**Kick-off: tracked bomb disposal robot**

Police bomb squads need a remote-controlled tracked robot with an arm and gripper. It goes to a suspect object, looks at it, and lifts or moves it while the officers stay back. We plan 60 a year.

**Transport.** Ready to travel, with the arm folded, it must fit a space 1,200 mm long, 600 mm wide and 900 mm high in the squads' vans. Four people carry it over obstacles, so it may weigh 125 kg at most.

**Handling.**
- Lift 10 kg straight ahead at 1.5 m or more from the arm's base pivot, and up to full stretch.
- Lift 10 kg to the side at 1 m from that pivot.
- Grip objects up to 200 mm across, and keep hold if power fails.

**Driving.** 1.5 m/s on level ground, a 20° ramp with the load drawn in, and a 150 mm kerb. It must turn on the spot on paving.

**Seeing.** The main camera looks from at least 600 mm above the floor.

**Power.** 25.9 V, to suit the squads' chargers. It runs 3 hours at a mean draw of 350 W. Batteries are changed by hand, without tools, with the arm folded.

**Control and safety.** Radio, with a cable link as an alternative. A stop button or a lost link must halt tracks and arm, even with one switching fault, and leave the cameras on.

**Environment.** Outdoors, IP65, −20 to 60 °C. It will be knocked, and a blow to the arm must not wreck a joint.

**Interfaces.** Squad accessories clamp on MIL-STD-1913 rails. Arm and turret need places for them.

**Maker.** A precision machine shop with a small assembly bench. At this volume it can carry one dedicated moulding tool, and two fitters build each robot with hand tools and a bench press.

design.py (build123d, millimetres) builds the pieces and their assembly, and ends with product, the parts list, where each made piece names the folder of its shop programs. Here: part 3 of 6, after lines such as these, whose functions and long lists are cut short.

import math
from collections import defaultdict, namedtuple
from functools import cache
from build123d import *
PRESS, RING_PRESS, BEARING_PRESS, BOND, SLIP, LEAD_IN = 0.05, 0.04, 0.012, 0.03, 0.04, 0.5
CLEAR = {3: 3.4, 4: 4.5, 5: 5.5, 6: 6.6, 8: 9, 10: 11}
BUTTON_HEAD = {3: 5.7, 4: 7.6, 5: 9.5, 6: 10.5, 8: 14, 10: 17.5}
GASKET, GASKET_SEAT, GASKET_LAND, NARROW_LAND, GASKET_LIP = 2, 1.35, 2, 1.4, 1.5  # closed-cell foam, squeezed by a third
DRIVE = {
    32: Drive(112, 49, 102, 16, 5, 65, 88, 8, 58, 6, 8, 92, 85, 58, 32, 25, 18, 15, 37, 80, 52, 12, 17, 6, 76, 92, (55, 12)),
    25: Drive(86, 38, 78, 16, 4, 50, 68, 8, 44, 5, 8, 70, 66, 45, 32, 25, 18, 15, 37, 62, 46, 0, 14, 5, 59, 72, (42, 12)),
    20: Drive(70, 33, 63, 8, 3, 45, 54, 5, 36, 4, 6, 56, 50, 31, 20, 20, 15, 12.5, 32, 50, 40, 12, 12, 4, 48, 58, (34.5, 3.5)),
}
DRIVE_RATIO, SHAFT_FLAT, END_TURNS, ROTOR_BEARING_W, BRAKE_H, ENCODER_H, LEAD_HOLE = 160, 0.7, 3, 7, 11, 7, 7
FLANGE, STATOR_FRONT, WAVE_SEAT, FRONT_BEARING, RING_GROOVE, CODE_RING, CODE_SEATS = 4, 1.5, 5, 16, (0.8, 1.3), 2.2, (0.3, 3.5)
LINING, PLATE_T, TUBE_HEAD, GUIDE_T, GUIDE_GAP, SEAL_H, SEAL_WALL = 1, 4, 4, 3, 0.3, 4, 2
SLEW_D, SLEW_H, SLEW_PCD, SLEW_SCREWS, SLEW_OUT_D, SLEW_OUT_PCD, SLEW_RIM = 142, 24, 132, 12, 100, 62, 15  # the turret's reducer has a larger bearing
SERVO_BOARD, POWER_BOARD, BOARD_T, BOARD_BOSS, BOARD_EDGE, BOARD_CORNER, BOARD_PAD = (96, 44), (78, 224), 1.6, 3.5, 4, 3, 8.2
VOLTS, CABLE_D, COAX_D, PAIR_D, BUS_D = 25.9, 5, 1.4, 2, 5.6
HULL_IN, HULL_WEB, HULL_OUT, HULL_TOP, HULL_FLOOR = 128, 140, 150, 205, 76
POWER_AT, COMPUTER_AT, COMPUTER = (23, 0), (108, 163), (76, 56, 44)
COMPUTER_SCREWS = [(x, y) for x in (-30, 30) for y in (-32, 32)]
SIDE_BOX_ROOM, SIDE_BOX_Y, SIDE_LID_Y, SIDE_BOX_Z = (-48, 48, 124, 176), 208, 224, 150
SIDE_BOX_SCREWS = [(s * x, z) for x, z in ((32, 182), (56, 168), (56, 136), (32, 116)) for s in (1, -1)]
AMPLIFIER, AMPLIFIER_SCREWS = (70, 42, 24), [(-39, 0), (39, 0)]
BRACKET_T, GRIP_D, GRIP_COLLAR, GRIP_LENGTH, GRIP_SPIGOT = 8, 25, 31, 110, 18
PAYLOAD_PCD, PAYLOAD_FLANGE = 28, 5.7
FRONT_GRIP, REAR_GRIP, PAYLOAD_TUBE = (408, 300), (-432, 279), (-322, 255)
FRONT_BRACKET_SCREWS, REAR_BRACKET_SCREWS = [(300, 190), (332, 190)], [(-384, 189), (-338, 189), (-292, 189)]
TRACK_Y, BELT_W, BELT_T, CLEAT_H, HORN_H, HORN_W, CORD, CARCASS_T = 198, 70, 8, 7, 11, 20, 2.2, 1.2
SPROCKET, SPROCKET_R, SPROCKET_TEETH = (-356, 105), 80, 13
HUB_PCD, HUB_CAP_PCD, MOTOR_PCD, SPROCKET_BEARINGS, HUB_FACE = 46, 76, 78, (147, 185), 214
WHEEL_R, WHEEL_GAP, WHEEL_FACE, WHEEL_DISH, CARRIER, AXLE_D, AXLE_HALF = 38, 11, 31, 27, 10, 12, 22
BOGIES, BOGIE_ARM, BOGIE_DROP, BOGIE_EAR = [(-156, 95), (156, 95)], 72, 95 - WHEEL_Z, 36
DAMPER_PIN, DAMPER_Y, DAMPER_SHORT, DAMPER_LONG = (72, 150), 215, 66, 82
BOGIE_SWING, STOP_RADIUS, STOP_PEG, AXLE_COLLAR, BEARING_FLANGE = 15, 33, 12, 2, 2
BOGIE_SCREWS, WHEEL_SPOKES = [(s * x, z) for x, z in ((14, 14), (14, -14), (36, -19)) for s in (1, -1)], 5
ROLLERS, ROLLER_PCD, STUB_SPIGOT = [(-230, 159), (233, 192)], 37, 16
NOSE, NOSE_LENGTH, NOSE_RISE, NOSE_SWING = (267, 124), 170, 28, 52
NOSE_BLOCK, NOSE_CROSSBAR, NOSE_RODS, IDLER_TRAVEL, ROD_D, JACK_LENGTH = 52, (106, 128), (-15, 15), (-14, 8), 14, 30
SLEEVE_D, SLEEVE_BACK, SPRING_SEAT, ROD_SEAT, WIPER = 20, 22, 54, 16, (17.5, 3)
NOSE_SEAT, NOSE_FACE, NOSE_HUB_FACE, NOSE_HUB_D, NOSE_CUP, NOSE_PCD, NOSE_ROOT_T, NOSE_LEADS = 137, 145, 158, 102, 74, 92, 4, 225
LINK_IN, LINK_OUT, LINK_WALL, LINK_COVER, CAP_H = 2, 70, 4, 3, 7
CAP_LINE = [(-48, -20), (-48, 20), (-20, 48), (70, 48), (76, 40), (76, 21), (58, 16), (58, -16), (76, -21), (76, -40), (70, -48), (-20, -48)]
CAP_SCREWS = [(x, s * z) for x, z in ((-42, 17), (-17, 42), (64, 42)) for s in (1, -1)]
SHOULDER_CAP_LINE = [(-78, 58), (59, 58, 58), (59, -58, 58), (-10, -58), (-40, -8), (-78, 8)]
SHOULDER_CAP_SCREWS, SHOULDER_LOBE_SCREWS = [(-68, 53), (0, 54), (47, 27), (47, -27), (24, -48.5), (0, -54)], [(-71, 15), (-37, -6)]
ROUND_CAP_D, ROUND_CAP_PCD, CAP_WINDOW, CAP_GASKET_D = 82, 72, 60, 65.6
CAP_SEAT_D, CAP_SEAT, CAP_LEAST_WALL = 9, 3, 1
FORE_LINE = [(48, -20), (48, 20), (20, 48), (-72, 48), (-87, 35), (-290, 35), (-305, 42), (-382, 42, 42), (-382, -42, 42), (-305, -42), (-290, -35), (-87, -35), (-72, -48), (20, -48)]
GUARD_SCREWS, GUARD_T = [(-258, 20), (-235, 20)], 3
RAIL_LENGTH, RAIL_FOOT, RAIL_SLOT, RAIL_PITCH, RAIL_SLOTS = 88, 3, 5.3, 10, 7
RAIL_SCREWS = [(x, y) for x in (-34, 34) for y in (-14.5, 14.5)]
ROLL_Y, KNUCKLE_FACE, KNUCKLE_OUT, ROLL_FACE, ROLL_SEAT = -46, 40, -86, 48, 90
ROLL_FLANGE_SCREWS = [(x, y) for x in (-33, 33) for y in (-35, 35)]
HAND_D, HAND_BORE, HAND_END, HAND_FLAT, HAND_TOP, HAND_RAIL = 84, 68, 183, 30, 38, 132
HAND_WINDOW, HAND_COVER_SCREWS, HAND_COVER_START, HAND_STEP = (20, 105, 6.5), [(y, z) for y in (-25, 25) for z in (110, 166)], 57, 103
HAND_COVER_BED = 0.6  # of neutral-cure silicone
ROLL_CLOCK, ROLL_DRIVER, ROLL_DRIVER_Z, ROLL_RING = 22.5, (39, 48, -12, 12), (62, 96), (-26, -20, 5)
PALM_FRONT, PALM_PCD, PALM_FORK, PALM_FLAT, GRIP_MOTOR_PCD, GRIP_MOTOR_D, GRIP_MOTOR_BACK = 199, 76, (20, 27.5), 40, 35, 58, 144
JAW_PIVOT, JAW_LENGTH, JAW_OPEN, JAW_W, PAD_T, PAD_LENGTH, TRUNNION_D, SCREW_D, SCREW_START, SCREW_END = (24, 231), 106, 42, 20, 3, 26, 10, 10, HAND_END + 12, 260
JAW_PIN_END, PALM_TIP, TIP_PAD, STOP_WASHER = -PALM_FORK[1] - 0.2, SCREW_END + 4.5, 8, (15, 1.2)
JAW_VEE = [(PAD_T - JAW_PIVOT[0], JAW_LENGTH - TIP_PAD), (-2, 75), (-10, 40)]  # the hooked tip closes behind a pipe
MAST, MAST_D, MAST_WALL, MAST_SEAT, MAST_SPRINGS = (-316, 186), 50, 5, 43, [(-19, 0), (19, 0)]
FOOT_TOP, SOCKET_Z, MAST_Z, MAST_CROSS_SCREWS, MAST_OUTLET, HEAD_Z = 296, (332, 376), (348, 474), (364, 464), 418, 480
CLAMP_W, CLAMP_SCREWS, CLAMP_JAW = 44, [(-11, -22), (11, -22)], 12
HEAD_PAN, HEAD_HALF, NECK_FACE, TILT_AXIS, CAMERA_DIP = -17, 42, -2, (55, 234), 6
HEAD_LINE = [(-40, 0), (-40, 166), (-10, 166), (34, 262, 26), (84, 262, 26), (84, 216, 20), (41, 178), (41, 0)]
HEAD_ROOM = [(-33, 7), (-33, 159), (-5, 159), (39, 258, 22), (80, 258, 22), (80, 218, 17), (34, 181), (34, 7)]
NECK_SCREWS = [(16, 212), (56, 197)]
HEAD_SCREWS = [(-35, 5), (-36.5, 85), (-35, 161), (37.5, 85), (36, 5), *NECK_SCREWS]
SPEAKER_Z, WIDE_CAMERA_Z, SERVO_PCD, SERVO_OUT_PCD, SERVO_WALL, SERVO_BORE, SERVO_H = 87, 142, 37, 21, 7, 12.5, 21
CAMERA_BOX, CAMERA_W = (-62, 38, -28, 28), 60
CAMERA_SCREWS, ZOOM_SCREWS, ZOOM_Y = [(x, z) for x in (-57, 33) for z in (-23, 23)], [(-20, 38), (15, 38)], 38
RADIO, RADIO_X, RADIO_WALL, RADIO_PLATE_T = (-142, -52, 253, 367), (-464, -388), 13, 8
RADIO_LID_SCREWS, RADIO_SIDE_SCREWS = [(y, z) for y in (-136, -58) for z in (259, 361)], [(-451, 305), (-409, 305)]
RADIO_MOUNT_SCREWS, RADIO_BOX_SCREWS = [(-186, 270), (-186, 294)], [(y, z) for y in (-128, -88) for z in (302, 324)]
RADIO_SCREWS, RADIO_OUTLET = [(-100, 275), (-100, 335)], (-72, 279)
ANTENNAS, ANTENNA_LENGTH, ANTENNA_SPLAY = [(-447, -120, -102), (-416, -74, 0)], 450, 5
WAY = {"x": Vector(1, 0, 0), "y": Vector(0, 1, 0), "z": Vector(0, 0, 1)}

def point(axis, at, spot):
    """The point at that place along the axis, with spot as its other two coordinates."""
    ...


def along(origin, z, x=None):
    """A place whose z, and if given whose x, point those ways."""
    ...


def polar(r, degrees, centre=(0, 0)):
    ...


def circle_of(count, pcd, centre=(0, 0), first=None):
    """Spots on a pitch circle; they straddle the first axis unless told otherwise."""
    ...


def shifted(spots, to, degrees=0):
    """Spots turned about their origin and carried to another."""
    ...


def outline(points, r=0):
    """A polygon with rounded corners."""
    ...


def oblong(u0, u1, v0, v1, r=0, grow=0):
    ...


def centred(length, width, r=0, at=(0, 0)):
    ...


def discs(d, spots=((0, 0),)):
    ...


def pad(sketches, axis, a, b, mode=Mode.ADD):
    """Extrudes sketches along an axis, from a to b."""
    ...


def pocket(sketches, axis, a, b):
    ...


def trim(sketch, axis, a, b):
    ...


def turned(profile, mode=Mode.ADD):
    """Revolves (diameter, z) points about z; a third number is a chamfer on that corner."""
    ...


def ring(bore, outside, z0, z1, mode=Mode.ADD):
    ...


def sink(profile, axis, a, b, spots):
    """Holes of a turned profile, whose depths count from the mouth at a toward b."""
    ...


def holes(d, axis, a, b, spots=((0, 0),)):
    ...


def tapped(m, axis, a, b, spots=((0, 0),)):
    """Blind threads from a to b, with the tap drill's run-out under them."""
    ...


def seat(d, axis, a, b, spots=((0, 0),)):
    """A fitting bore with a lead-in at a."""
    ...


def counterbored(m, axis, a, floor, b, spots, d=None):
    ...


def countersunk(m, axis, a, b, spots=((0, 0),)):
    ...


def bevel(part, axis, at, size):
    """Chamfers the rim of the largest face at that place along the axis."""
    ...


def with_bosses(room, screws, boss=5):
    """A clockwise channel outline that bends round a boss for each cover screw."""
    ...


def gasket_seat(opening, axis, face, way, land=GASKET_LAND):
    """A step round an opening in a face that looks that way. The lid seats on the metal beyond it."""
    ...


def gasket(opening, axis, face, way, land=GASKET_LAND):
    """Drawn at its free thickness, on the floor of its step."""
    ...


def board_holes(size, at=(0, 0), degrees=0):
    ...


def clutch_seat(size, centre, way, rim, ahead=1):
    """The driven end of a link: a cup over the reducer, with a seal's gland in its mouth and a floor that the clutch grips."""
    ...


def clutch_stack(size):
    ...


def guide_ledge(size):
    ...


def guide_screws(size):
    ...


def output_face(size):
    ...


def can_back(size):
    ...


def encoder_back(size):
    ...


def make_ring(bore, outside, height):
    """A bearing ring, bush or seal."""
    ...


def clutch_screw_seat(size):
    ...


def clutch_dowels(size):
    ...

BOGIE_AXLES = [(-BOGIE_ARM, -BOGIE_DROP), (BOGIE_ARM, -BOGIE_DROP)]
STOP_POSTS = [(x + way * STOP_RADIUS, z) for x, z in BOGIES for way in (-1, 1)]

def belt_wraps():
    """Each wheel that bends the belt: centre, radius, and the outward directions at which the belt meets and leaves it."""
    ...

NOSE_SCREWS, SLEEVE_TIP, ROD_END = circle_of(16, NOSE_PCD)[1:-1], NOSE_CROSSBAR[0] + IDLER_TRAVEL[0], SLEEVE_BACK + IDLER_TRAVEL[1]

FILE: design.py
def joint_cap(part, shape, screws):
    pad(shape, "z", 0, CAP_H)
    bevel(part, "z", CAP_H, 3)
    holes(CAP_WINDOW, "z", 0, CAP_H - 2.5)
    holes(CAP_GASKET_D + 0.3, "z", 0, GASKET_SEAT)
    holes(CAP_SEAT_D, "z", CAP_H, CAP_SEAT, screws)
    holes(CLEAR[4], "z", CAP_SEAT, 0, screws)
    for spot in screws:  # a screw's seat that lies close to the rim is a notch, open to it
        gap, rim, _ = shape.face().outer_wire().distance_to_with_closest_points((*spot, 0))
        if gap < CAP_SEAT_D / 2 + CAP_LEAST_WALL:
            heading = math.degrees(math.atan2(rim.Y - spot[1], rim.X - spot[0]))
            pocket(Pos(*spot) * Rot(0, 0, heading) * centred(CAP_SEAT_D, CAP_SEAT_D, at=(CAP_SEAT_D / 2, 0)), "z", CAP_H, CAP_SEAT)


def make_cap_gasket():
    return make_ring(CAP_WINDOW - 1, CAP_GASKET_D, GASKET)


@cache
def make_elbow_cap():
    with BuildPart() as p:
        joint_cap(p, outline(CAP_LINE, 5), CAP_SCREWS)
        pocket([oblong(-8, 50, z - 1, z + 1, 0.9) for z in (-17, 17)], "z", CAP_H, CAP_H - 0.8)
        pocket([Rot(0, 0, degrees) * oblong(21, 39, -1, 1, 0.9) for degrees in (112, 158, 202, 248)], "z", CAP_H, CAP_H - 0.8)
    return p.part


@cache
def make_shoulder_cap():
    with BuildPart() as p:
        joint_cap(p, outline([(c[0], -c[1], *c[2:]) for c in SHOULDER_CAP_LINE], 5), [(x, -z) for x, z in SHOULDER_CAP_SCREWS + SHOULDER_LOBE_SCREWS])
    return p.part


@cache
def make_wrist_cap():
    with BuildPart() as p:
        joint_cap(p, discs(ROUND_CAP_D), circle_of(4, ROUND_CAP_PCD))
        pad([discs(20), discs(9, circle_of(6, 42))], "z", CAP_H, CAP_H + 2)
    return p.part


@cache
def make_wrist_guard():
    """The windowed fin beside the wrist; it stands on the forearm's top."""
    top = FORE_LINE[4][1]
    with BuildPart() as p:
        pad(outline([(-302, top), (-302, 62), (-244, 63), (-172, 18), (-180, 6), (-226, top)], 3), "y", LINK_IN - GUARD_T - 0.3, LINK_IN - 0.3)
        pad(outline([(-268, LINK_IN - 1), (-268, 28), (-226, 28), (-222, 13), (-205, 13), (-205, LINK_IN - 1)], 0.5), "z", top, top + 3)
        pocket([outline([(x, 42), (x + 3, high), (x + 13, high), (x + 10, 42)], 2) for x, high in ((-294, 55), (-276, 56), (-258, 56), (-241, 49))], "y", -GUARD_T, LINK_IN)
        holes(CLEAR[4], "z", top, top + 3, GUARD_SCREWS)
    return p.part


@cache
def make_knuckle():
    with BuildPart() as p:
        pad(outline([(-KNUCKLE_FACE, -44), (-KNUCKLE_FACE, 44), (44, 44, 44), (44, -44, 44)], 2), "y", -LINK_IN, KNUCKLE_OUT)
        bevel(p, "y", KNUCKLE_OUT, 1)
        pocket(oblong(0, DRIVE[20].guide_screw[0] + 4.5, -8, 8, 4.5), "y", KNUCKLE_OUT, -guide_ledge(20))
        clutch_seat(20, (0, 0), -1, KNUCKLE_OUT)
        tapped(4, "y", KNUCKLE_OUT, KNUCKLE_OUT + 9, circle_of(4, ROUND_CAP_PCD))
        seat(24, "x", -KNUCKLE_FACE, -24, [(ROLL_Y, 0)])
        tapped(4, "x", -KNUCKLE_FACE, 10 - KNUCKLE_FACE, shifted(ROLL_FLANGE_SCREWS, (ROLL_Y, 0)))
    return p.part


@cache
def make_roll_flange():
    d = DRIVE[20]
    with BuildPart() as p:
        pad(centred(78, 84, 7), "z", KNUCKLE_FACE, ROLL_FACE)
        bevel(p, "z", ROLL_FACE, 1)
        pad(discs(24 - SLIP), "z", KNUCKLE_FACE, KNUCKLE_FACE - 3)
        bevel(p, "z", KNUCKLE_FACE - 3, LEAD_IN)
        holes(d.tube_d + 4.1, "z", ROLL_FACE, ROLL_FACE - TUBE_HEAD)
        sink([(d.tube_bore + 6.5, 0), (d.tube_bore + 0.5, 3), (d.tube_bore + 0.5, 10)], "z", KNUCKLE_FACE - 3, ROLL_FACE, [(0, 0)])
        counterbored(d.out_m, "z", KNUCKLE_FACE, ROLL_FACE - 3.5, ROLL_FACE, circle_of(d.out_n, d.out_pcd))
        holes(CLEAR[4], "z", ROLL_FACE, KNUCKLE_FACE, ROLL_FLANGE_SCREWS)
    return p.part


@cache
def make_hand():
    d, start, (half, window, corner) = DRIVE[20], ROLL_FACE + 5, HAND_WINDOW
    with BuildPart() as p:
        turned([(d.case_d + 1, start, LEAD_IN), (HAND_D, start, 3), (HAND_D, HAND_END), (HAND_BORE, HAND_END, LEAD_IN), (HAND_BORE, ROLL_SEAT + d.wall),
                (d.can_d, ROLL_SEAT + d.wall), (d.can_d, ROLL_SEAT, LEAD_IN), (d.case_d + 1, ROLL_SEAT)])
        pocket(oblong(-50, 50, ROLL_FACE, HAND_STEP), "x", ROLL_DRIVER[0], 50)
        pocket(oblong(-50, 50, HAND_STEP, HAND_END + 1), "x", HAND_FLAT, 50)
        pocket(oblong(-50, 50, HAND_RAIL - RAIL_LENGTH / 2 - 1, HAND_END + 1), "y", HAND_TOP, 50)
        pocket(oblong(-half, half, window, HAND_END + 20, corner), "x", HAND_FLAT, half)
        tapped(d.case_m, "z", ROLL_SEAT, ROLL_SEAT + 9, shifted(circle_of(d.case_n, d.case_pcd), (0, 0), ROLL_CLOCK))
        tapped(4, "z", HAND_END, HAND_END - 10, PALM_SCREWS)
        holes(3, "x", HAND_FLAT, 18, HAND_COVER_SCREWS)
        tapped(4, "y", HAND_TOP, HAND_TOP - 8.5, shifted(RAIL_SCREWS[:2], (0, HAND_RAIL), 90))
        holes(4, "y", HAND_TOP, 26, shifted(RAIL_SCREWS[2:], (0, HAND_RAIL), 90))
    return p.part


PALM_SCREWS = [polar(PALM_PCD / 2, a) for a in (66, 114, 155, 205, 246, 294)]


@cache
def make_hand_cover():
    """It stands on a foot at each screw, in an elastic bed of sealant that lets the nylon grow and shrink along the aluminium."""
    start, end, bed = HAND_COVER_START, HAND_END - 0.2, HAND_COVER_BED
    with BuildPart() as p:
        pad(outline([(HAND_FLAT, start, 0), (48, start), (53, start + 4), (58, 165), (58, end, 0), (HAND_FLAT, end, 0)], 2), "y", -29, 29)
        trim(outline([(HAND_FLAT, -29), (40, -29), (58, -13), (58, 13), (40, 29), (HAND_FLAT, 29)]), "z", start, HAND_END)
        pocket(discs(HAND_D + 2 * bed) & oblong(0, ROLL_DRIVER[0] + bed, -40, 40), "z", start, HAND_STEP + bed)
        pocket(oblong(-40, 40, start, end) - discs(BUTTON_HEAD[3], HAND_COVER_SCREWS), "x", HAND_FLAT, HAND_FLAT + bed)
        pocket(oblong(HAND_FLAT, ROLL_DRIVER[1] + 2, -14, 14), "z", start + 3.5, 125)
        pocket(outline([(HAND_FLAT, -20), (44, -20), (47, -17), (47, 17), (44, 20), (HAND_FLAT, 20)]), "z", HAND_STEP + 3, HAND_END - 3)
        pocket(outline([(HAND_FLAT, 110), (51, 110), (55, 165), (55, HAND_END), (41, HAND_END), (41, 170), (HAND_FLAT, 170)]), "y", -7, 7)
        counterbored(3, "x", 58, HAND_FLAT + 3, HAND_FLAT, HAND_COVER_SCREWS)
    return p.part


@cache
def make_roll_driver():
    with BuildPart() as p:
        pad(oblong(*ROLL_DRIVER, 1), "z", *ROLL_DRIVER_Z)
    return p.part


@cache
def make_wrist_slip_ring():
    _, back, front = ROLL_RING
    with BuildPart() as p:  # it lies in the roll drive's wire tube
        turned([(7.1, back), (DRIVE[20].tube_bore - SLIP, back), (DRIVE[20].tube_bore - SLIP, front), (0, front), (0, front - 4), (9.1, front - 4), (9.1, back + 3), (7.1, back + 3)])
    return p.part


@cache
def make_wrist_slip_ring_rotor():
    end, back, front = ROLL_RING
    with BuildPart() as p:
        turned([(0, end), (8, end), (8, back - 0.5), (7, back - 0.5), (7, back + 3.1), (9, back + 3.1), (9, front - 4.1), (0, front - 4.1)])
    return p.part


@cache
def make_ring_coupling():
    """Bonded on the roll encoder, it turns the slip ring's rotor with the hand and leads its wires out."""
    (end, back, _), face = ROLL_RING, encoder_back(20)
    with BuildPart() as p:
        turned([(8.1, back - 1), (11.5, back - 1), (11.5, face), (28, face), (28, face - 1.5), (9.3, face - 1.5, 1.2), (9.3, end), (8.1, end)])
    return p.part


@cache
def make_hand_camera():
    with BuildPart() as p:
        pad(oblong(PALM_FLAT, PALM_FLAT + 17, -9, 9, 2), "z", HAND_END, PALM_FRONT + 2)
        pad(discs(12, [(PALM_FLAT + 8.5, 0)]), "z", PALM_FRONT + 2, PALM_FRONT + 8)
    return p.part


@cache
def make_palm():
    y, z = JAW_PIVOT
    back, (inner, outer) = HAND_END - 4, PALM_FORK
    guide = TRUNNION_D / 2 + 0.05  # the nut's trunnions run in a slot of each cheek, which keeps the forks from turning it
    half = [(guide, PALM_FRONT + 4.5, 4.5), (guide, PALM_TIP, 1), (9, PALM_TIP, 6), (33, z + 6, 9), (33, PALM_FRONT, 0)]
    cheek = outline(half + [(-u, v, r) for u, v, r in half[::-1]])
    with BuildPart() as p:
        turned([(26 - BEARING_PRESS, back, LEAD_IN), (HAND_BORE - 0.15, back, LEAD_IN), (HAND_BORE - 0.15, HAND_END), (HAND_D, HAND_END), (HAND_D, PALM_FRONT), (21, PALM_FRONT), (21, SCREW_START), (26 - BEARING_PRESS, SCREW_START)])
        for way in (1, -1):
            pad(cheek, "x", way * inner, way * outer)
        ring(HAND_D, HAND_D + 10, HAND_END, PALM_TIP, Mode.SUBTRACT)
        pocket(oblong(PALM_FLAT, 50, -20, 20), "z", HAND_END, PALM_FRONT)
        pocket(oblong(HAND_FLAT - 1, 50, -20, 20), "z", back, HAND_END)
        holes(8, "x", -outer, outer, [(y, z), (-y, z)])
        holes(CLEAR[4], "z", PALM_FRONT, HAND_END, PALM_SCREWS)
        counterbored(3, "z", PALM_FRONT, PALM_FRONT - 4, back, circle_of(4, GRIP_MOTOR_PCD), 7.5)
    return p.part

@cache
def make_grip_motor():
    face = HAND_END - 4
    with BuildPart() as p:
        turned([(0, GRIP_MOTOR_BACK), (GRIP_MOTOR_D, GRIP_MOTOR_BACK, 3), (GRIP_MOTOR_D, face), (25.9, face), (25.9, HAND_END - 0.1, LEAD_IN), (20, HAND_END - 0.1), (20, face),
                (14.1, face), (14.1, face - 10), (17.1, face - 10), (17.1, face - 14), (0, face - 14)])
        holes(3, "z", face, face - 6, circle_of(4, GRIP_MOTOR_PCD))
    return p.part


@cache
def make_grip_motor_output():
    face = HAND_END - 4
    with BuildPart() as p:
        turned([(0, face - 13.9), (17, face - 13.9), (17, face - 10.1), (14, face - 10.1), (14, face), (0, face)])
        pocket(discs(8) & oblong(-5, 3.02, -5, 5), "z", face, face - 12)
    return p.part


@cache
def make_lead_screw():
    start = HAND_END - 15
    with BuildPart() as p:
        turned([(0, start), (8 - SLIP, start, LEAD_IN), (8 - SLIP, HAND_END - 3), (14, HAND_END - 3), (14, HAND_END), (SCREW_D + 0.01, HAND_END), (SCREW_D + 0.01, SCREW_START - 4),
                (7.8, SCREW_START - 4), (7.8, SCREW_START), (SCREW_D, SCREW_START), (SCREW_D, SCREW_END, 0.8), (0, SCREW_END)])
        pocket(oblong(-5, 5, start, HAND_END - 3.5), "x", 3, 5)
        tapped(5, "z", SCREW_END, SCREW_END - 8)  # for the washer that stops the nut at full opening
    return p.part


@cache
def make_lock_nut():
    with BuildPart() as p:  # ISO 4035
        turned([(SCREW_D, 0), (18.5, 0, 1.1), (18.5, 5, 1.1), (SCREW_D, 5)])
        trim(outline(circle_of(6, 16 / math.cos(math.radians(30)), first=0)), "z", 0, 5)
    return p.part


@cache
def make_lead_nut():
    with BuildPart() as p:
        pad(centred(18, 14, 1), "x", -JAW_W / 2, JAW_W / 2)
        pad(discs(TRUNNION_D - 0.1), "x", 0.5 - PALM_FORK[1], PALM_FORK[1] - 0.5)
        for way in (1, -1):
            bevel(p, "x", way * (PALM_FORK[1] - 0.5), LEAD_IN)
        holes(SCREW_D, "z", -7, 7)
    return p.part


@cache
def make_jaw():
    """Drawn shut, about its pivot; its forked lever takes one trunnion of the nut."""
    (hook, root, heel), wide, slot = JAW_VEE, PALM_FORK[0] - 0.15, TRUNNION_D / 2
    fork = [(0, -9), (22, -14.5), (35, -10.5), (35, -slot), (18, -slot, slot), (18, slot, slot), (35, slot), (35, 10.5), (22, 14.5), (0, 9)]
    with BuildPart() as p:
        pad(outline([(9, 0, 0), (17, 34, 12), (12, 78, 20), (-13, JAW_LENGTH, 2), (hook[0], JAW_LENGTH), hook, (*root, 6.5), (*heel, 9), (-9, 0, 0)]), "x", -JAW_W / 2, JAW_W / 2 + 0.1)
        pad(outline(shifted(fork, (0, 0), 180 + JAW_OPEN)), "x", JAW_W / 2 + 0.1, wide)
        pad(discs(18), "x", -wide, wide)
        holes(8, "x", -wide, wide)
        holes(7, "x", -wide, wide, [(2, 20), (7, 32), (-2, 39), (7, 47), (3, 58), (5, 69)])
    return p.part


@cache
def make_jaw_pad(length):
    with BuildPart() as p:
        pad(centred(JAW_W, length, 2), "z", 0, PAD_T)
    return p.part


@cache
def make_jaw_pin():
    with BuildPart() as p:
        turned([(0, JAW_PIN_END), (8 - SLIP, JAW_PIN_END, 0.3), (8 - SLIP, PALM_FORK[1]), (12, PALM_FORK[1]), (12, PALM_FORK[1] + 2.5, LEAD_IN), (0, PALM_FORK[1] + 2.5)])
        tapped(5, "z", JAW_PIN_END, JAW_PIN_END + 9.5)
    return p.part


# ==== Mast, head and radio

def tube_clamp():
    """The slit bore and the screws that clamp a block on a payload tube, about that tube's axis."""
    seat(GRIP_D, "y", CLAMP_W / 2, -CLAMP_W / 2)
    pocket(oblong(-1, 1, -60, 0), "y", -CLAMP_W / 2, CLAMP_W / 2)
    holes(CLEAR[6], "x", CLAMP_JAW, 0, CLAMP_SCREWS)  # the heads look forward, where a key lies clear of the belt
    holes(6, "x", 0, CLAMP_UNDER[-1][0], CLAMP_SCREWS)


CLAMP_UNDER = [(20, -7), (CLAMP_JAW, -14, 6.5), (CLAMP_JAW, -30, 2), (-17, -30, 2), (-17, -13, 6.5)]


@cache
def make_mast_foot():
    top, middle = FOOT_TOP - PAYLOAD_TUBE[1], MAST[0] - PAYLOAD_TUBE[0]
    with BuildPart() as p:
        pad(outline([*CLAMP_UNDER, (middle - 38, 16), (middle - 38, top, 2), (middle + 38, top, 2), (middle + 38, 24), (32, 12)], 9), "y", -CLAMP_W / 2, CLAMP_W / 2)
        tube_clamp()
        tapped(8, "z", top, top - 14, shifted(MAST_SPRINGS, (middle, 0)))
    return p.part


@cache
def make_radio_mount():
    back = RADIO_X[1] + RADIO_PLATE_T - PAYLOAD_TUBE[0]
    with BuildPart() as p:
        pad(outline([*CLAMP_UNDER, (-30, 2), (back, 2, 2), (back, 50, 2), (-40, 42), (-8, 54), (16, 48), (32, 20)], 9), "y", -CLAMP_W / 2, CLAMP_W / 2)
        tube_clamp()
        tapped(6, "x", back, back + 14, [(y + MAST[1], z - PAYLOAD_TUBE[1]) for y, z in RADIO_MOUNT_SCREWS])
    return p.part


@cache
def make_radio_plate():
    """It reaches over the bracket and carries the radio inboard of it, which leaves the grip free."""
    back, front = RADIO_X[1], RADIO_X[1] + RADIO_PLATE_T
    with BuildPart() as p:
        pad(outline([(-204, 259), (-204, 305), (-170, 333), (-79, 333), (-79, 293), (-164, 293), (-164, 259)], 6.5), "x", back, front)
        countersunk(6, "x", back, front, RADIO_MOUNT_SCREWS)
        holes(CLEAR[5], "x", back, front, RADIO_BOX_SCREWS)
    return p.part


@cache
def make_mast_spring():
    high = SOCKET_Z[0] - FOOT_TOP
    with BuildPart() as p:
        turned([(0, -12), (8, -12, 0.6), (8, 0), (36, 0), (36, 6), (31, 6), (31, high - 6), (36, high - 6), (36, high), (6, high), (6, high - 12), (0, high - 12)])
        with Locations(*[(0, 0, 9 + 4.5 * k) for k in range(5)]):
            Torus(15.8, 2.1)
    return p.part


@cache
def make_mast_socket():
    low, high = SOCKET_Z
    with BuildPart() as p:
        pad(centred(60, 60, 24), "z", low, high)
        bevel(p, "z", high, 2)
        pad(centred(78, 60, 24), "z", low, MAST_Z[0])
        seat(MAST_D, "z", high, MAST_Z[0])
        counterbored(6, "z", MAST_Z[0], low + 9, low, MAST_SPRINGS)
        holes(CLEAR[5], "y", -30, 30, [(0, MAST_CROSS_SCREWS[0])])
    return p.part


@cache
def make_mast_tube():
    low, high = MAST_Z
    with BuildPart() as p:
        turned([(MAST_D - 2 * MAST_WALL, low), (MAST_D - SLIP, low, LEAD_IN), (MAST_D - SLIP, high, LEAD_IN), (MAST_SEAT, high, LEAD_IN), (MAST_SEAT, high - 19), (MAST_D - 2 * MAST_WALL, high - 19)])
        holes(5, "y", -30, 30, [(0, MAST_CROSS_SCREWS[0])])
        holes(CLEAR[5], "y", -30, 30, [(0, MAST_CROSS_SCREWS[1])])
        pocket(centred(40, 22, at=(0, MAST_OUTLET)), "x", -30, 1 - MAST_D / 2)
        holes(12, "x", -30, -10, [(0, MAST_OUTLET)])
        for way in (1, -1):
            pocket(centred(40, 13, at=(0, MAST_CROSS_SCREWS[1])), "y", way * 30, way * (MAST_D / 2 - 1))
    return p.part


@cache
def make_mast_cap():
    top, spigot = MAST_Z[1], MAST_SEAT - SLIP
    with BuildPart() as p:
        turned([(30, top - 18), (spigot, top - 18, LEAD_IN), (spigot, top), (56, top, 1), (56, HEAD_Z - 1, 1), (SERVO_BORE, HEAD_Z - 1, 1), (SERVO_BORE, top, 1), (30, top)])
        holes(CLEAR[3], "z", HEAD_Z - 1, top, circle_of(4, SERVO_OUT_PCD))
        holes(5, "y", -30, 30, [(0, MAST_CROSS_SCREWS[1])])
    return p.part


@cache
def make_head_servo():
    with BuildPart() as p:
        turned([(28.1, 0), (43, 0), (43, SERVO_H, 1), (SERVO_BORE, SERVO_H), (SERVO_BORE, 14), (31.1, 14), (31.1, 9), (28.1, 9)])
        holes(3, "z", 0, 7, circle_of(4, SERVO_PCD))
    return p.part


@cache
def make_head_servo_output():
    face = -SERVO_WALL - 1
    with BuildPart() as p:
        turned([(SERVO_BORE, face), (28, face), (28, 9.1), (31, 9.1), (31, 13.9), (SERVO_BORE, 13.9)])
        holes(3, "z", face, face + 7, circle_of(4, SERVO_OUT_PCD))
    return p.part


@cache
def make_slip_ring():
    with BuildPart() as p:
        turned([(7.1, 15), (SERVO_BORE - SLIP, 15), (SERVO_BORE - SLIP, 34), (0, 34), (0, 28), (7.1, 28)])
    return p.part


@cache
def make_slip_ring_rotor():
    with BuildPart() as p:
        turned([(0, 4), (SERVO_BORE - SLIP, 4), (SERVO_BORE - SLIP, 13), (7, 13), (7, 27.9), (0, 27.9)])
    return p.part


def head_mouth():
    return outline(with_bosses(HEAD_ROOM, NECK_SCREWS, 6), 6.5), "y", 3 - HEAD_HALF, -1, NARROW_LAND


def make_head_gasket():
    return gasket(*head_mouth())


@cache
def make_head():
    rim, shoulder, front = 3 - HEAD_HALF, HEAD_LINE[1][1], HEAD_LINE[-1][0]
    with BuildPart() as p:
        pad(oblong(HEAD_LINE[0][0], front, 0, shoulder, 6.5), "y", rim, HEAD_HALF)
        bevel(p, "y", HEAD_HALF, 3)
        pad(outline(HEAD_LINE, 6.5), "y", rim, NECK_FACE)
        pocket(head_mouth()[0], "y", rim, NECK_FACE - SERVO_WALL)
        gasket_seat(*head_mouth())
        tapped(3, "y", rim, rim + 7, HEAD_SCREWS)
        pocket(oblong(HEAD_ROOM[0][0], HEAD_ROOM[-1][0], SERVO_WALL, HEAD_ROOM[1][1], 10.5), "y", rim, HEAD_HALF - 5)
        holes(29, "z", 0, SERVO_WALL)
        counterbored(3, "z", 0, 3.2, SERVO_WALL, circle_of(4, SERVO_PCD))
        holes(29, "y", NECK_FACE, NECK_FACE - SERVO_WALL, [TILT_AXIS])
        counterbored(3, "y", NECK_FACE, NECK_FACE - 3.2, NECK_FACE - SERVO_WALL, circle_of(4, SERVO_PCD, TILT_AXIS))
        seat(44, "x", front, HEAD_ROOM[-1][0], [(0, SPEAKER_Z)])
        seat(18, "x", front, HEAD_ROOM[-1][0] - 1, [(0, WIDE_CAMERA_Z)])
    return p.part


@cache
def make_head_cover():
    with BuildPart() as p:
        pad(outline(HEAD_LINE, 6.5), "y", -HEAD_HALF, 3 - HEAD_HALF)
        bevel(p, "y", -HEAD_HALF, 1)
        holes(CLEAR[3], "y", -HEAD_HALF, 3 - HEAD_HALF, HEAD_SCREWS)
    return p.part


@cache
def make_speaker():
    with BuildPart() as p:
        turned([(0, -20), (30, -20), (43.9, -8), (43.9, 0), (76, 0), (76, 6), (66, 11), (40, 14), (0, 15)])
    return p.part


@cache
def make_wide_camera():
    with BuildPart() as p:
        turned([(0, -20), (17.9, -20), (17.9, 0), (32, 0), (32, 4, 1), (22, 4), (20, 2), (0, 3)])
    return p.part


def camera_mouth():
    return oblong(*CAMERA_BOX, 13, -4), "y", CAMERA_W, 1, NARROW_LAND


def make_camera_gasket():
    return gasket(*camera_mouth())


@cache
def make_camera_housing():
    """About the tilt axis; y = 0 seats on the tilt actuator's output."""
    front = CAMERA_BOX[1]
    with BuildPart() as p:
        pad(oblong(*CAMERA_BOX, 4), "y", 0, CAMERA_W)
        bevel(p, "y", 0, 2)
        pocket(camera_mouth()[0], "y", CAMERA_W, 4)
        gasket_seat(*camera_mouth())
        holes(SERVO_BORE + 0.5, "y", 0, 4)
        holes(CLEAR[3], "y", 0, 4, circle_of(4, SERVO_OUT_PCD))
        tapped(3, "y", CAMERA_W, CAMERA_W - 7, CAMERA_SCREWS)
        holes(CLEAR[3], "z", CAMERA_BOX[3], CAMERA_BOX[3] - 4, ZOOM_SCREWS)
        seat(30, "x", front, front - 6, [(ZOOM_Y - 2, 0)])
    return p.part


@cache
def make_camera_lid():
    with BuildPart() as p:
        pad(oblong(*CAMERA_BOX, 4), "y", CAMERA_W, CAMERA_W + 3)
        holes(CLEAR[3], "y", CAMERA_W, CAMERA_W + 3, CAMERA_SCREWS)
    return p.part


@cache
def make_zoom_camera():
    roof = CAMERA_BOX[3] - 4
    with BuildPart() as p:
        pad(oblong(ZOOM_Y - 16, ZOOM_Y + 16, -15, roof, 2), "x", -26, 20)
        pad(discs(28, [(ZOOM_Y - 2, 0)]), "x", 20, 32)
        holes(3, "z", roof, roof - 6, ZOOM_SCREWS)
    return p.part


@cache
def make_lens_hood():
    with BuildPart() as p:
        turned([(26, -4), (30 - SLIP, -4, LEAD_IN), (30 - SLIP, 0), (50, 0), (50, 14, 1.5), (44, 14), (36.4, 6), (36.4, 3), (26, 3)])
    return p.part


@cache
def make_camera_window():
    with BuildPart() as p:
        pad(discs(36), "z", 3, 5)
    return p.part


def radio_mouth():
    return oblong(*RADIO, 14, -5), "x", RADIO_X[0], -1


def make_radio_gasket():
    return gasket(*radio_mouth())


@cache
def make_radio_box():
    """Its front wall is thick enough for blind threads from both sides."""
    (back, front), floor = RADIO_X, RADIO_X[1] - RADIO_WALL
    with BuildPart() as p:
        pad(oblong(*RADIO, 7), "x", back, front)
        bevel(p, "x", front, 3)
        pocket(radio_mouth()[0], "x", back, floor)
        gasket_seat(*radio_mouth())
        tapped(3, "x", back, back + 7, RADIO_LID_SCREWS)
        tapped(5, "x", front, front - 9.5, RADIO_BOX_SCREWS)
        tapped(3, "x", floor, floor + 6, RADIO_SCREWS)
        holes(12, "x", front, floor, [RADIO_OUTLET])
        holes(4, "y", RADIO[0], RADIO[0] + 5, RADIO_SIDE_SCREWS)
        holes(12, "z", RADIO[3], RADIO[3] - 7, ANTENNAS)
    return p.part


@cache
def make_radio_lid():
    with BuildPart() as p:
        pad(oblong(*RADIO, 7), "x", RADIO_X[0] - 3, RADIO_X[0])
        holes(CLEAR[3], "x", RADIO_X[0] - 3, RADIO_X[0], RADIO_LID_SCREWS)
    return p.part


@cache
def make_radio():
    wall, (y, low), (_, high) = RADIO_X[1] - RADIO_WALL, *RADIO_SCREWS
    with BuildPart() as p:
        pad(oblong(y - 17, y + 17, low - 5, high + 5, 3), "x", wall, wall - 3)
        pad(oblong(y - 17, y + 17, low + 5, high - 5, 2), "x", wall - 3, wall - 20)
        holes(CLEAR[3], "x", wall, wall - 3, RADIO_SCREWS)
    return p.part


@cache
def make_antenna():
    neck = 72
    with BuildPart() as p:
        turned([(0, -7), (12, -7), (12, 0), (18, 0), (18, 10, 1), (15, 10), (15, 30, 1), (10, 30), (10, neck - 6), (14, neck - 6), (14, neck + 3, 1), (0, neck + 3)])
        with Locations(Pos(0, 0, neck) * Rot(0, ANTENNA_SPLAY, 0)):
            Cone(6, 5, ANTENNA_LENGTH - neck, align=(Align.CENTER, Align.CENTER, Align.MIN))
    return p.part


# ==== Where each copy sits, what it moves with, and the order of assembly

PLACES, BODIES = defaultdict(list), defaultdict(list, hull=[])
ORDER, GROUPS, JOINS, JOINTS, COUPLES, DRIVES, LOOPS, SPRINGS, STOPS = ([] for _ in range(9))
SCREWS, HOME = {}, Location()
UP, DOWN, AHEAD, ASTERN, LEFT, RIGHT = (0, 0, 1), (0, 0, -1), (1, 0, 0), (-1, 0, 0), (0, 1, 0), (0, -1, 0)
SIDES = {"left": 1, "right": -1}


def spot_in(frame, *xyz):
    return [round(v, 3) for v in (frame * Pos(*xyz)).position]


def way_in(frame, way):
    return [round(v, 6) for v in (frame * Pos(*way)).position - frame.position]


def on_side(spot, y=0):
    return Pos(spot[0], y, spot[1])


def fit(steps, names, places, bodies, way, travel=60, **more):
    """One step of the order: a copy, copies of one piece, or the parts of one bought unit."""
    count = max(len(v) if isinstance(v, list) else 1 for v in (names, places, bodies))
    copies = []
    for name, place, body in zip(*(v if isinstance(v, list) else [v] * count for v in (names, places, bodies))):
        PLACES[name].append(place)
        copies.append(f"{name}-{len(PLACES[name])}")
        BODIES[body].append(copies[-1])
    steps.append({"put": copies, **({"from": list(way), "travel": travel} if steps and way else {}), **more})
    return copies if count > 1 else copies[0]


def fit_group(steps, name, own_steps, way, travel=150, **more):
    GROUPS.append({"group": name, "steps": own_steps})
    steps.append({"put": ["@" + name], **({"from": list(way), "travel": travel} if steps and way else {}), **more})


def fit_screws(steps, kind, m, length, body, axis, at, sign, spots, frame=HOME):
    """Screws whose heads bear at that place along the axis and look toward sign."""
    name, way = f"{kind} screw M{m}x{length}", WAY[axis] * sign
    SCREWS[name] = kind, m, length
    return fit(steps, name, [frame * along(point(axis, at, spot), way) for spot in spots], body, way_in(frame, way), length + 2)


def join(a, b, how):
    JOINS.append([a, b, how])


def seal(copy, *others):
    for other in others:
        join(copy, other, "glue")


def fit_gasket(steps, name, frame, body, on, way):
    """A gasket has an adhesive back, and stays on that piece when the lid comes off."""
    join(fit(steps, name, frame, body, way_in(frame, way), 6), on, "glue")


def hinge(name, on, moves, at, axis, limits=None, **more):
    JOINTS.append({"name": name, "type": "hinge", "on": on, "moves": moves, "at": list(at), "axis": list(axis), **({"range": list(limits)} if limits else {}), **more})


def build_cartridge(joint, size, frame, fixed, driven, speed, clock=0):
    """A joint drive, built on the bench; clock turns its output. Gives its steps and its copies by kind."""
    d, back, steps, spindle, rotor, c = DRIVE[size], can_back(size), [], [], joint + " rotor", {"frame": frame, "output": frame * Rot(0, 0, clock), "size": size}
    front, rear, bearing = way_in(frame, UP), way_in(frame, DOWN), ["Rotor bearing outer", "Rotor bearing inner"]

    def part(kinds, places, bodies, way, into=steps):
        kinds = kinds if isinstance(kinds, list) else [kinds]
        names = ["Turret " + k.lower() if joint == "turret" and k.startswith(("Reducer", "Wave")) else f"{k} {size}" for k in kinds]
        copies = fit(into, names, places, bodies, way, 140)
        c.update(zip(kinds, copies if len(kinds) > 1 else [copies]))

    def fit_bearing(z, groove, way):
        part(bearing, frame * Pos(0, 0, z), [fixed, rotor], way)
        join(c[bearing[1]], c["Rotor shaft"], "press")
        join(fit(steps, f"Snap ring {d.shaft_d}", frame * Pos(0, 0, groove), rotor, way), c["Rotor shaft"], "snap")

    def fit_code_ring(kind, depth, body, host):
        part(kind, frame * Pos(0, 0, back - BRAKE_H - depth - CODE_RING), body, rear)
        join(c[kind], c[host], "press")

    part("Motor can", frame, fixed, front)
    part("Stator", frame, fixed, front)
    part("Rotor shaft", frame, rotor, front, spindle)
    part("Rotor", frame, rotor, rear, spindle)
    fit_group(steps, rotor, spindle, front)
    fit_bearing(back, back - RING_GROOVE[1], rear)
    part(["Brake", "Brake disc"], frame, [fixed, rotor], rear)
    fit_code_ring("Encoder motor ring", CODE_SEATS[0], rotor, "Rotor shaft")  # the shaft's front end is still bare, and stands on the anvil
    part("Wave generator", frame, rotor, front)
    fit_bearing(FRONT_BEARING, FRONT_BEARING + ROTOR_BEARING_W, front)  # the anvil takes the shaft's rear end, which stands proud of the code ring
    part(["Reducer case", "Reducer output"], [frame, c["output"]], [fixed, driven], front)
    part("Wire tube", c["output"], driven, front)
    fit_code_ring("Encoder output ring", CODE_SEATS[1], driven, "Wire tube")  # the tube's head stands on the anvil
    part("Encoder", frame, fixed, rear)
    fit_screws(steps, "Button", 3, 25, fixed, "z", encoder_back(size), -1, circle_of(3, d.brake_pcd), frame)
    if not joint.endswith(("nose", "roll")):
        part("Tube bush", frame, driven, rear)
        join(c["Tube bush"], c["Wire tube"], "glue")
    for kind, host in (("Stator", "Motor can"), ("Rotor", "Rotor shaft")):
        join(c[kind], c[host], "glue")  # retaining compound
    seal(c["Reducer case"], c["Motor can"])
    rated, peak = {32: (281, 484), 25: (140, 229), 20: (52, 120)}[size]  # the gears' limits for the mean of a duty cycle, and for its repeated peaks
    DRIVES.append({"joint": joint, "by": [c["Stator"], c["Rotor"]], "rated": rated, "peak": peak, "speed": speed, "brake": True})
    axis = next(j for j in JOINTS if j["name"] == joint)
    hinge(rotor, fixed, rotor, spot_in(frame, 0, 0, back + 5), axis["axis"])
    COUPLES.append({"follows": rotor, "drive": joint, "ratio": DRIVE_RATIO * (-1 if axis["on"] == fixed else 1), "between": [c["Wave generator"], c["Reducer output"]], "unit": True})
    CARTRIDGES[joint] = c
    return steps, c


CARTRIDGES = {}


def fit_hull_cartridge(steps, joint, size, frame, driven, speed, clock=0):
    """A drive that hangs by its reducer's face inside the wall with which these steps begin."""
    d = DRIVE[size]
    own, c = build_cartridge(joint, size, frame, "hull", driven, speed, clock)
    fit_group(steps, joint + " drive", own, way_in(frame, DOWN))
    if joint == "turret":
        fit_screws(own, "Cap", d.case_m, 12, "hull", "z", 0, -1, circle_of(d.case_n, d.case_pcd), frame)
        fit_screws(steps, "Cap", 5, 35, "hull", "z", FLANGE + d.case_h - SLEW_H, -1, circle_of(SLEW_SCREWS, SLEW_PCD), frame)
    else:
        fit_screws(steps, "Cap", d.case_m, d.case_screw, "hull", "z", 0, -1, circle_of(d.case_n, d.case_pcd), frame)
    seal(c["Reducer case"], *steps[0]["put"])


def fit_link_cartridge(steps, joint, size, frame, link, fixed, driven, speed, clock=0):
    """A drive whose can goes into a link."""
    d = DRIVE[size]
    own, c = build_cartridge(joint, size, frame, fixed, driven, speed, clock)
    if joint == "wrist roll":
        body, rotor = fit(own, ["Wrist slip ring", "Wrist slip ring rotor"], frame, [driven, fixed], way_in(frame, UP), 80)
        join(body, c["Wire tube"], "glue")
        join(coupling := fit(own, "Slip ring coupling", frame, fixed, way_in(frame, DOWN)), c["Encoder"], "glue")
        join(coupling, rotor, "glue")
    fit_group(steps, joint + " drive", own, way_in(frame, UP))
    fit_screws(steps, "Cap", d.case_m, d.case_screw, fixed, "z", FLANGE + d.case_h, 1, circle_of(d.case_n, d.case_pcd), frame)
    seal(c["Motor can"], link)


def fit_lip_seal(steps, shaft, mouth, body, gland):
    """The mouth's z points out of the gland."""
    join(fit(steps, f"Lip seal {shaft}", mouth * Pos(0, 0, -SEAL_H - LEAD_IN), body, way_in(mouth, UP), 20), gland, "press")


def fit_lining(steps, joint, body, above=0):
    size, frame = CARTRIDGES[joint]["size"], CARTRIDGES[joint]["output"]
    LININGS[joint].append(fit(steps, f"Clutch lining {size}", frame * Pos(0, 0, output_face(size) + above), body, way_in(frame, UP)))


LININGS = defaultdict(list)


def fit_clutch(steps, joint, body, link):
    """Closes the clutch on a link that lies on its first lining. Both linings are bonded to the link's unpainted floor, so bronze slips on steel alone."""
    size, frame, own = CARTRIDGES[joint]["size"], CARTRIDGES[joint]["output"], []
    d, face, way = DRIVE[size], frame * Pos(0, 0, output_face(size)), way_in(frame, UP)
    fit_lining(steps, joint, body, LINING + d.floor)
    for lining in LININGS[joint]:
        join(lining, link, "glue")  # a film of epoxy, cured under the clutch's own pressure
    plate = fit(own, f"Clutch plate {size}", face, body, None)
    for dowel in fit(own, "Clutch dowel", [face * Pos(*spot) for spot in clutch_dowels(size)], body, way_in(frame, DOWN), 12):
        join(dowel, plate, "press")
    fit_group(steps, joint + " clutch plate", own, way, 60)
    fit_screws(steps, "Washer", d.out_m, 16, body, "z", clutch_screw_seat(size), 1, circle_of(d.out_n, d.out_pcd), face)
    if "nose" not in joint:
        join(fit(steps, f"Wire guide {size}", face, body, way), CARTRIDGES[joint]["Wire tube"], "glue")  # a weak set takes the play out of the flats
        fit_screws(steps, "Button", 3, 8, body, "z", clutch_stack(size) + GUIDE_GAP + GUIDE_T, 1, guide_screws(size), face)


def fit_board(steps, name, size, frame, body):
    BOARDS[copy := fit(steps, name, frame, body, way_in(frame, UP), 80)] = frame
    fit_screws(steps, "Button", 3, 6, body, "z", BOARD_T, 1, board_holes(size), frame)
    return copy


BOARDS, SERVO, TIES = {}, {}, {}


def fit_link_board(steps, joint, link, board, floor, way, body):
    x, z = polar(1, board[2])
    SERVO[joint] = fit_board(steps, "Servo board", SERVO_BOARD, link * along((board[0], way * floor, board[1]), (0, way, 0), (x, 0, z)), body)


def fit_tie(steps, name, on, body, at, normal, run, frame=HOME, bundle=BUS_D):
    """A bonded mount for a cable tie; run is the way of the bundle."""
    place = frame * along(at, normal, run)
    join(copy := fit(steps, "Tie mount", place, body, way_in(place, UP), 8), on, "glue")
    TIES[name] = {"tie": copy, "at": spot_in(place, 0, 0, 5.2 + bundle / 2), "along": way_in(place, AHEAD)}


def fit_rail(steps, frame, body, length=10):
    fit(steps, "Accessory rail", frame, body, way_in(frame, UP), 20)
    fit_screws(steps, "Button", 4, length, body, "z", RAIL_FOOT, 1, RAIL_SCREWS, frame)


def fit_disc(steps, name, half):
    disc = fit(steps, "Wheel disc", half, name, way_in(half, UP))
    fit_screws(steps, "Button", 6, 16, name, "z", WHEEL_DISH, 1, [(0, 0)], half)
    return disc


def fit_wheel(steps, name, carrier, body, frame):
    """A live axle with its inner disc; the frame's z points out, where the second disc follows the belt."""
    inner_half = frame * Rot(180, 0, 0)
    hinge(name, body, name, frame.position, LEFT)
    rings = [fit(steps, ["Axle bearing outer", "Axle bearing inner"], inner_half * Pos(0, 0, AXLE_COLLAR), [body, name], way_in(frame, DOWN))]
    axle = fit(steps, "Wheel axle", frame, name, way_in(frame, UP))
    rings.append(fit(steps, ["Axle bearing outer", "Axle bearing inner"], frame * Pos(0, 0, AXLE_COLLAR), [body, name], way_in(frame, UP)))
    for outer, inner in rings:
        join(outer, carrier, "press")
        join(inner, axle, "press")
    WHEELS[name], AXLES[name] = fit_disc(steps, name, inner_half), frame


def close_wheel(steps, name):
    frame = AXLES.pop(name)
    if "roller" in name:
        fit(steps, "Roller disc", frame, name, way_in(frame, UP))
        fit_screws(steps, "Button", 4, 25, name, "z", WHEEL_DISH, 1, circle_of(3, ROLLER_PCD), frame)
    else:
        disc = fit_disc(steps, name, frame)
        if name.startswith("right"):  # each wheel goes by its right-hand disc
            WHEELS[name] = disc


WHEELS, AXLES = {}, {}


def outward(spot, s, degrees=0):
    """A place on the robot's middle plane whose z points out through that side."""
    x, z = polar(1, degrees)
    return along((spot[0], 0, spot[1]), (0, s, 0), (x, 0, z))


def fit_track_drive(steps, side, s):
    body, out, inward, axle = side + " sprocket", (0, s, 0), (0, -s, 0), outward(SPROCKET, s)
    hub, unit = outward(SPROCKET, s, belt_wraps()[0][2]), []
    hinge(side + " track", "hull", body, spot_in(axle, 0, 0, TRACK_Y), (0, 1, 0))
    housing = fit(unit, "Sprocket housing", axle, "hull", None)
    rings = [fit(unit, ["Sprocket bearing outer", "Sprocket bearing inner"], axle * Pos(0, 0, SPROCKET_BEARINGS[1]), ["hull", body], inward)]
    join(fit(unit, "Shaft seal", axle * Pos(0, 0, SPROCKET_BEARINGS[1] + 15.4), "hull", out), housing, "press")
    # The shaft goes into the outboard bearing while a tube backs that inner ring through the empty bore. One flat sleeve then presses
    # both rings of the inboard bearing, with the flanges of housing and shaft on a stepped anvil, so that no force crosses the balls.
    shaft = fit(unit, "Sprocket shaft", hub, body, out, 120)
    fit(unit, "Bearing spacer", axle, "hull", inward, 90)
    rings.append(fit(unit, ["Sprocket bearing outer", "Sprocket bearing inner"], axle * Pos(0, 0, SPROCKET_BEARINGS[0]), ["hull", body], inward, 90))
    for outer, inner in rings:
        join(outer, housing, "press")
        join(inner, shaft, "press")
    join(fit(unit, "Circlip", axle * Pos(0, 0, SPROCKET_BEARINGS[0] - 1.25), body, inward), shaft, "snap")
    join(fit(unit, "Key", hub, body, way_in(hub, AHEAD)), shaft, "press")
    fit_group(steps, side + " sprocket bearing", unit, out)
    seal(housing, *steps[0]["put"])
    motor = fit(steps, ["Track motor", "Track motor output"], [axle, hub], ["hull", body], inward)
    DRIVES.append({"joint": side + " track", "by": motor, "rated": 22, "peak": 60, "speed": 1260, "brake": True})
    fit_screws(steps, "Cap", 6, 40, "hull", "z", HULL_OUT + 8, 1, circle_of(6, MOTOR_PCD), axle)
    return hub


def fit_sprocket(steps, side, hub):
    body, out = side + " sprocket", way_in(hub, UP)
    WHEELS[body] = fit(steps, "Sprocket", hub, body, out)
    fit_screws(steps, "Cap", 6, 16, body, "z", HUB_FACE + 7, 1, circle_of(6, HUB_PCD), hub)
    fit(steps, "Hub cap", hub * Pos(0, 0, HUB_FACE + 7), body, out)
    fit_screws(steps, "Button", 5, 16, body, "z", HUB_FACE + 17, 1, circle_of(3, HUB_CAP_PCD), hub)


def fit_roller(steps, name, axle, stub):
    centre, out, own = axle * Pos(0, 0, TRACK_Y), way_in(axle, UP), []
    hinge(name, "hull", name, centre.position, (0, 1, 0))
    WHEELS[name] = fit(own, "Roller", centre, name, None)
    for z in (-8, 0):
        outer, inner = fit(own, ["Wheel bearing outer", "Wheel bearing inner"], centre * Pos(0, 0, z), [name, "hull"], out)
        join(outer, WHEELS[name], "press")
        join(inner, stub, "press")
    fit_group(steps, name, own, out)
    fit_screws(steps, "Button", 8, 12, "hull", "z", 8, 1, [(0, 0)], centre)
    AXLES[name] = centre


def fit_bogie(steps, name, pivot, s, posts):
    out, fore, own = (0, s, 0), math.copysign(1, pivot[0]), []
    frame, axle = on_side(pivot, s * TRACK_Y) * Rot(0, 0, 90 - 90 * s), outward(pivot, s)
    top, low = (fore * DAMPER_PIN[0], DAMPER_PIN[1]), (pivot[0] - fore * BOGIE_EAR, pivot[1])
    hinge(name, "hull", name, frame.position, RIGHT, (-BOGIE_SWING, BOGIE_SWING), holds_by="load")  # the ground moves it
    bogie = fit(own, "Bogie", frame, name, None)
    fit_screws(own, "Sunk", 3, 8, name, "y", CARRIER - 0.02, 1, BOGIE_SCREWS, frame)
    STOPS.extend({"joint": name, "at": way * BOGIE_SWING, "between": [bogie, post]} for way, post in zip((-1, 1), posts))
    join(fit(own, "Bogie bush", axle * Pos(0, 0, TRACK_Y - CARRIER), name, out), bogie, "press")
    for end, spot in zip(("rear", "front"), shifted(BOGIE_AXLES, pivot)):
        fit_wheel(own, f"{name} {end} wheel", bogie, name, outward(spot, s) * Pos(0, 0, TRACK_Y))
    fit_group(steps, name, own, out)
    fit(steps, "Bogie cap", axle * Pos(0, 0, TRACK_Y + CARRIER + 0.2), "hull", out)
    fit_screws(steps, "Sunk", 6, 16, "hull", "z", TRACK_Y + CARRIER + 5.17, 1, [(0, 0)], axle)
    line = (Vector(low[0], 0, low[1]) - Vector(top[0], 0, top[1])).normalized()
    eyes = [along((spot[0], s * DAMPER_Y, spot[1]), line * way, (line.Z, 0, -line.X)) for spot, way in ((top, 1), (low, -1))]
    fit(steps, ["Damper barrel", "Damper rod"], eyes, [name + " damper", name + " damper rod"], out)
    fit(steps, "Damper pin", [outward(spot, s) * Pos(0, 0, SIDE_BOX_Y) for spot in (top, low)], ["hull", name], out)
    hinge(name + " damper", "hull", name + " damper", eyes[0].position, (0, 1, 0))
    JOINTS.append({"name": name + " damper rod", "type": "slide", "on": name + " damper", "moves": name + " damper rod", "at": spot_in(eyes[0], 0, 0, 40), "axis": list(line),
                   "range": [round(length - math.dist(top, low), 2) for length in (DAMPER_SHORT, DAMPER_LONG)]})
    LOOPS.append({"between": [name + " damper rod", name], "at": list(eyes[1].position), "axis": [0, 1, 0]})


def fit_nose(steps, side, s):
    name, slider, arm_steps, own = side + " nose", side + " tensioner", [], []
    frame = on_side(NOSE, s * TRACK_Y) * Rot(0, -NOSE_RISE, 0) * Rot(90 - 90 * s, 0, 0)
    rods, back, ahead = [frame * along((0, y, 0), AHEAD) for y in NOSE_RODS], way_in(frame, ASTERN), way_in(frame, AHEAD)
    JOINTS.append({"name": slider, "type": "slide", "on": name, "moves": slider, "at": spot_in(frame, NOSE_BLOCK, 0, 0), "axis": ahead, "range": list(IDLER_TRAVEL)})
    fit_lining(steps, name, name)
    hub = fit(steps, "Nose hub", outward(NOSE, s, NOSE_RISE), name, (0, s, 0))
    fit_clutch(steps, name, name, hub)
    arm = fit(arm_steps, "Nose arm", frame, name, None)
    for rod in rods:
        join(sleeve := fit(arm_steps, "Guide sleeve", rod, name, ahead), arm, "press")
        join(fit(arm_steps, "Rod wiper", rod * Pos(0, 0, SLEEVE_TIP - WIPER[1]), name, ahead), sleeve, "press")
    yoke = fit(own, "Idler yoke", frame, slider, None)
    for rod in fit(own, "Guide rod", rods, slider, back):
        join(rod, yoke, "press")
    fit_wheel(own, side + " idler", yoke, slider, frame * along((NOSE_LENGTH, 0, 0), (0, 1, 0)))
    for spring, rod in zip(fit(own, "Track spring", [rod * Pos(0, 0, SPRING_SEAT) for rod in rods], slider, back, 100), rods):
        SPRINGS.append({"copy": spring, "from": [name, spot_in(rod, 0, 0, SPRING_SEAT)], "to": [slider, spot_in(rod, 0, 0, NOSE_CROSSBAR[0])]})
    fit_group(own, name + " arm", arm_steps, back, 100)
    fit_screws(own, "Button", 10, JACK_LENGTH, slider, "x", SLEEVE_BACK - IDLER_TRAVEL[1], -1, [(y, 0) for y in NOSE_RODS], frame)
    for plug in fit(own, "Blanking plug", [rod * Pos(0, 0, -11) for rod in rods], name, back, 20):
        join(plug, arm, "press")
    fit_group(steps, name, own, (0, s, 0))
    fit_screws(steps, "Button", 5, 10, name, "y", NOSE_HUB_FACE + NOSE_ROOT_T - TRACK_Y, 1, NOSE_SCREWS, frame)
    seal(arm, hub, CARTRIDGES[name]["Wire tube"])


COMPUTER_SEAT = along(point("y", HULL_IN, COMPUTER_AT), RIGHT)

def build_side(side, s):
    """A side plate with all that it carries."""
    steps, out, flip, title = [], (0, s, 0), Rot(0, 0, 90 - 90 * s), side.capitalize()
    plate = fit(steps, title + " side plate", HOME, "hull", None)
    stubs = fit(steps, "Roller stub", [outward(spot, s) for spot in ROLLERS], "hull", out)
    posts = fit(steps, "Stop post", [outward(spot, s) for spot in STOP_POSTS], "hull", out)
    seal(plate, *stubs, *posts, *fit(steps, "Bogie stub", [outward(spot, s) for spot in BOGIES], "hull", out))
    fit_screws(steps, "Cap", 8, 25, "hull", "y", s * HULL_IN, -s, ROLLERS + BOGIES + STOP_POSTS)
    for name, z, bundle in (("motor", 134, 10), ("signal", 151, 3), ("cable", 168, CABLE_D), ("panel", 184, 4)):
        for end, x in (("rear", -180), ("front", -50)) if name == "panel" else (("rear", -210), ("front", -85)):
            fit_tie(steps, f"{side} {end} {name} tie", plate, "hull", (x, s * HULL_IN, z), (0, -s, 0), AHEAD, bundle=bundle)
    fit_tie(steps, side + " stern tie", plate, "hull", (-300, s * HULL_IN, 184), (0, -s, 0), AHEAD, bundle=CABLE_D)
    if s > 0:
        fit_tie(steps, "mast tie", plate, "hull", (-315, HULL_IN, 168), RIGHT, AHEAD, bundle=CABLE_D)
        fit_tie(steps, "bow tie", plate, "hull", (205, HULL_IN, 184), RIGHT, AHEAD, bundle=COAX_D)
        fit(steps, "Computer", COMPUTER_SEAT, "hull", RIGHT)
        fit_screws(steps, "Button", 3, 8, "hull", "z", 3.5, 1, COMPUTER_SCREWS, COMPUTER_SEAT)
    hub = fit_track_drive(steps, side, s)
    hinge(side + " nose", "hull", side + " nose", (NOSE[0], s * HULL_OUT, NOSE[1]), (0, 1, 0), (0, NOSE_SWING))
    fit_hull_cartridge(steps, side + " nose", 25, outward(NOSE, s, NOSE_LEADS) * Pos(0, 0, NOSE_FACE - output_face(25)), side + " nose", 15, s * (NOSE_LEADS - NOSE_RISE))
    fit_lip_seal(steps, DRIVE[25].case_d, outward(NOSE, s) * Pos(0, 0, HULL_OUT), "hull", plate)
    for end, screws, grips in (("front", FRONT_BRACKET_SCREWS, {"Grip": FRONT_GRIP}), ("rear", REAR_BRACKET_SCREWS, {"Grip": REAR_GRIP, "Payload tube": PAYLOAD_TUBE})):
        fit(steps, f"{title} {end} bracket", HOME, "hull", out)
        fit_screws(steps, "Sunk", 6, 20, "hull", "y", s * (HULL_OUT + BRACKET_T - 0.03), s, screws)
        for name, spot in grips.items():
            fit(steps, name, outward(spot, s) * Pos(0, 0, HULL_OUT + BRACKET_T), "hull", out)
        fit_screws(steps, "Button", 10, 25, "hull", "y", s * HULL_OUT, -s, list(grips.values()))
    fit_screws(steps, "Cap", 5, 12, "hull", "y", s * (HULL_OUT + 1.5), -s, circle_of(2, PAYLOAD_PCD, PAYLOAD_TUBE, 0))
    fit_nose(steps, side, s)
    seal(box := fit(steps, "Side box", flip, "hull", out), plate)
    fit_gasket(steps, "Side lid gasket", flip, "hull", box, LEFT)
    lid, inside = [], flip * along((0, SIDE_BOX_Y, SIDE_BOX_Z), (0, -1, 0))
    fit(lid, "Side lid", flip, "hull", None)
    fit(lid, "Track amplifier", inside, "hull", (0, -s, 0))
    fit_screws(lid, "Button", 3, 8, "hull", "z", 3, 1, AMPLIFIER_SCREWS, inside)
    fit_group(steps, side + " side lid", lid, out)
    fit_screws(steps, "Cap", 4, 70, "hull", "y", SIDE_BOX_Y + 4, 1, SIDE_BOX_SCREWS, flip)
    for end, spot, stub in zip(("rear", "front"), ROLLERS, stubs):
        fit_roller(steps, f"{side} {end} roller", outward(spot, s), stub)
    for end, pivot, pair in zip(("rear", "front"), BOGIES, (posts[:2], posts[2:])):
        fit_bogie(steps, f"{side} {end} bogie", pivot, s, pair)
    # With the idler pushed back, the belt slides on from the side; the outer discs and the sprocket then close behind its horns.
    cured = []
    carcass = fit(cured, "Belt carcass", Pos(0, s * TRACK_Y, 0), "hull", None)
    join(belt := fit(cured, "Track belt", Pos(0, s * TRACK_Y, 0), "hull", LEFT, 80), carcass, "overmould")  # not slid on but cured round it
    fit_group(steps, side + " belt", cured, out, 100)
    for name in list(AXLES):
        close_wheel(steps, name)
    fit_sprocket(steps, side, hub)
    COUPLES.extend({"follows": name, "drive": side + " track", "between": [wheel, WHEELS[side + " sprocket"]], "belt": belt} for name, wheel in WHEELS.items() if name.startswith(side) and "sprocket" not in name)
    return steps
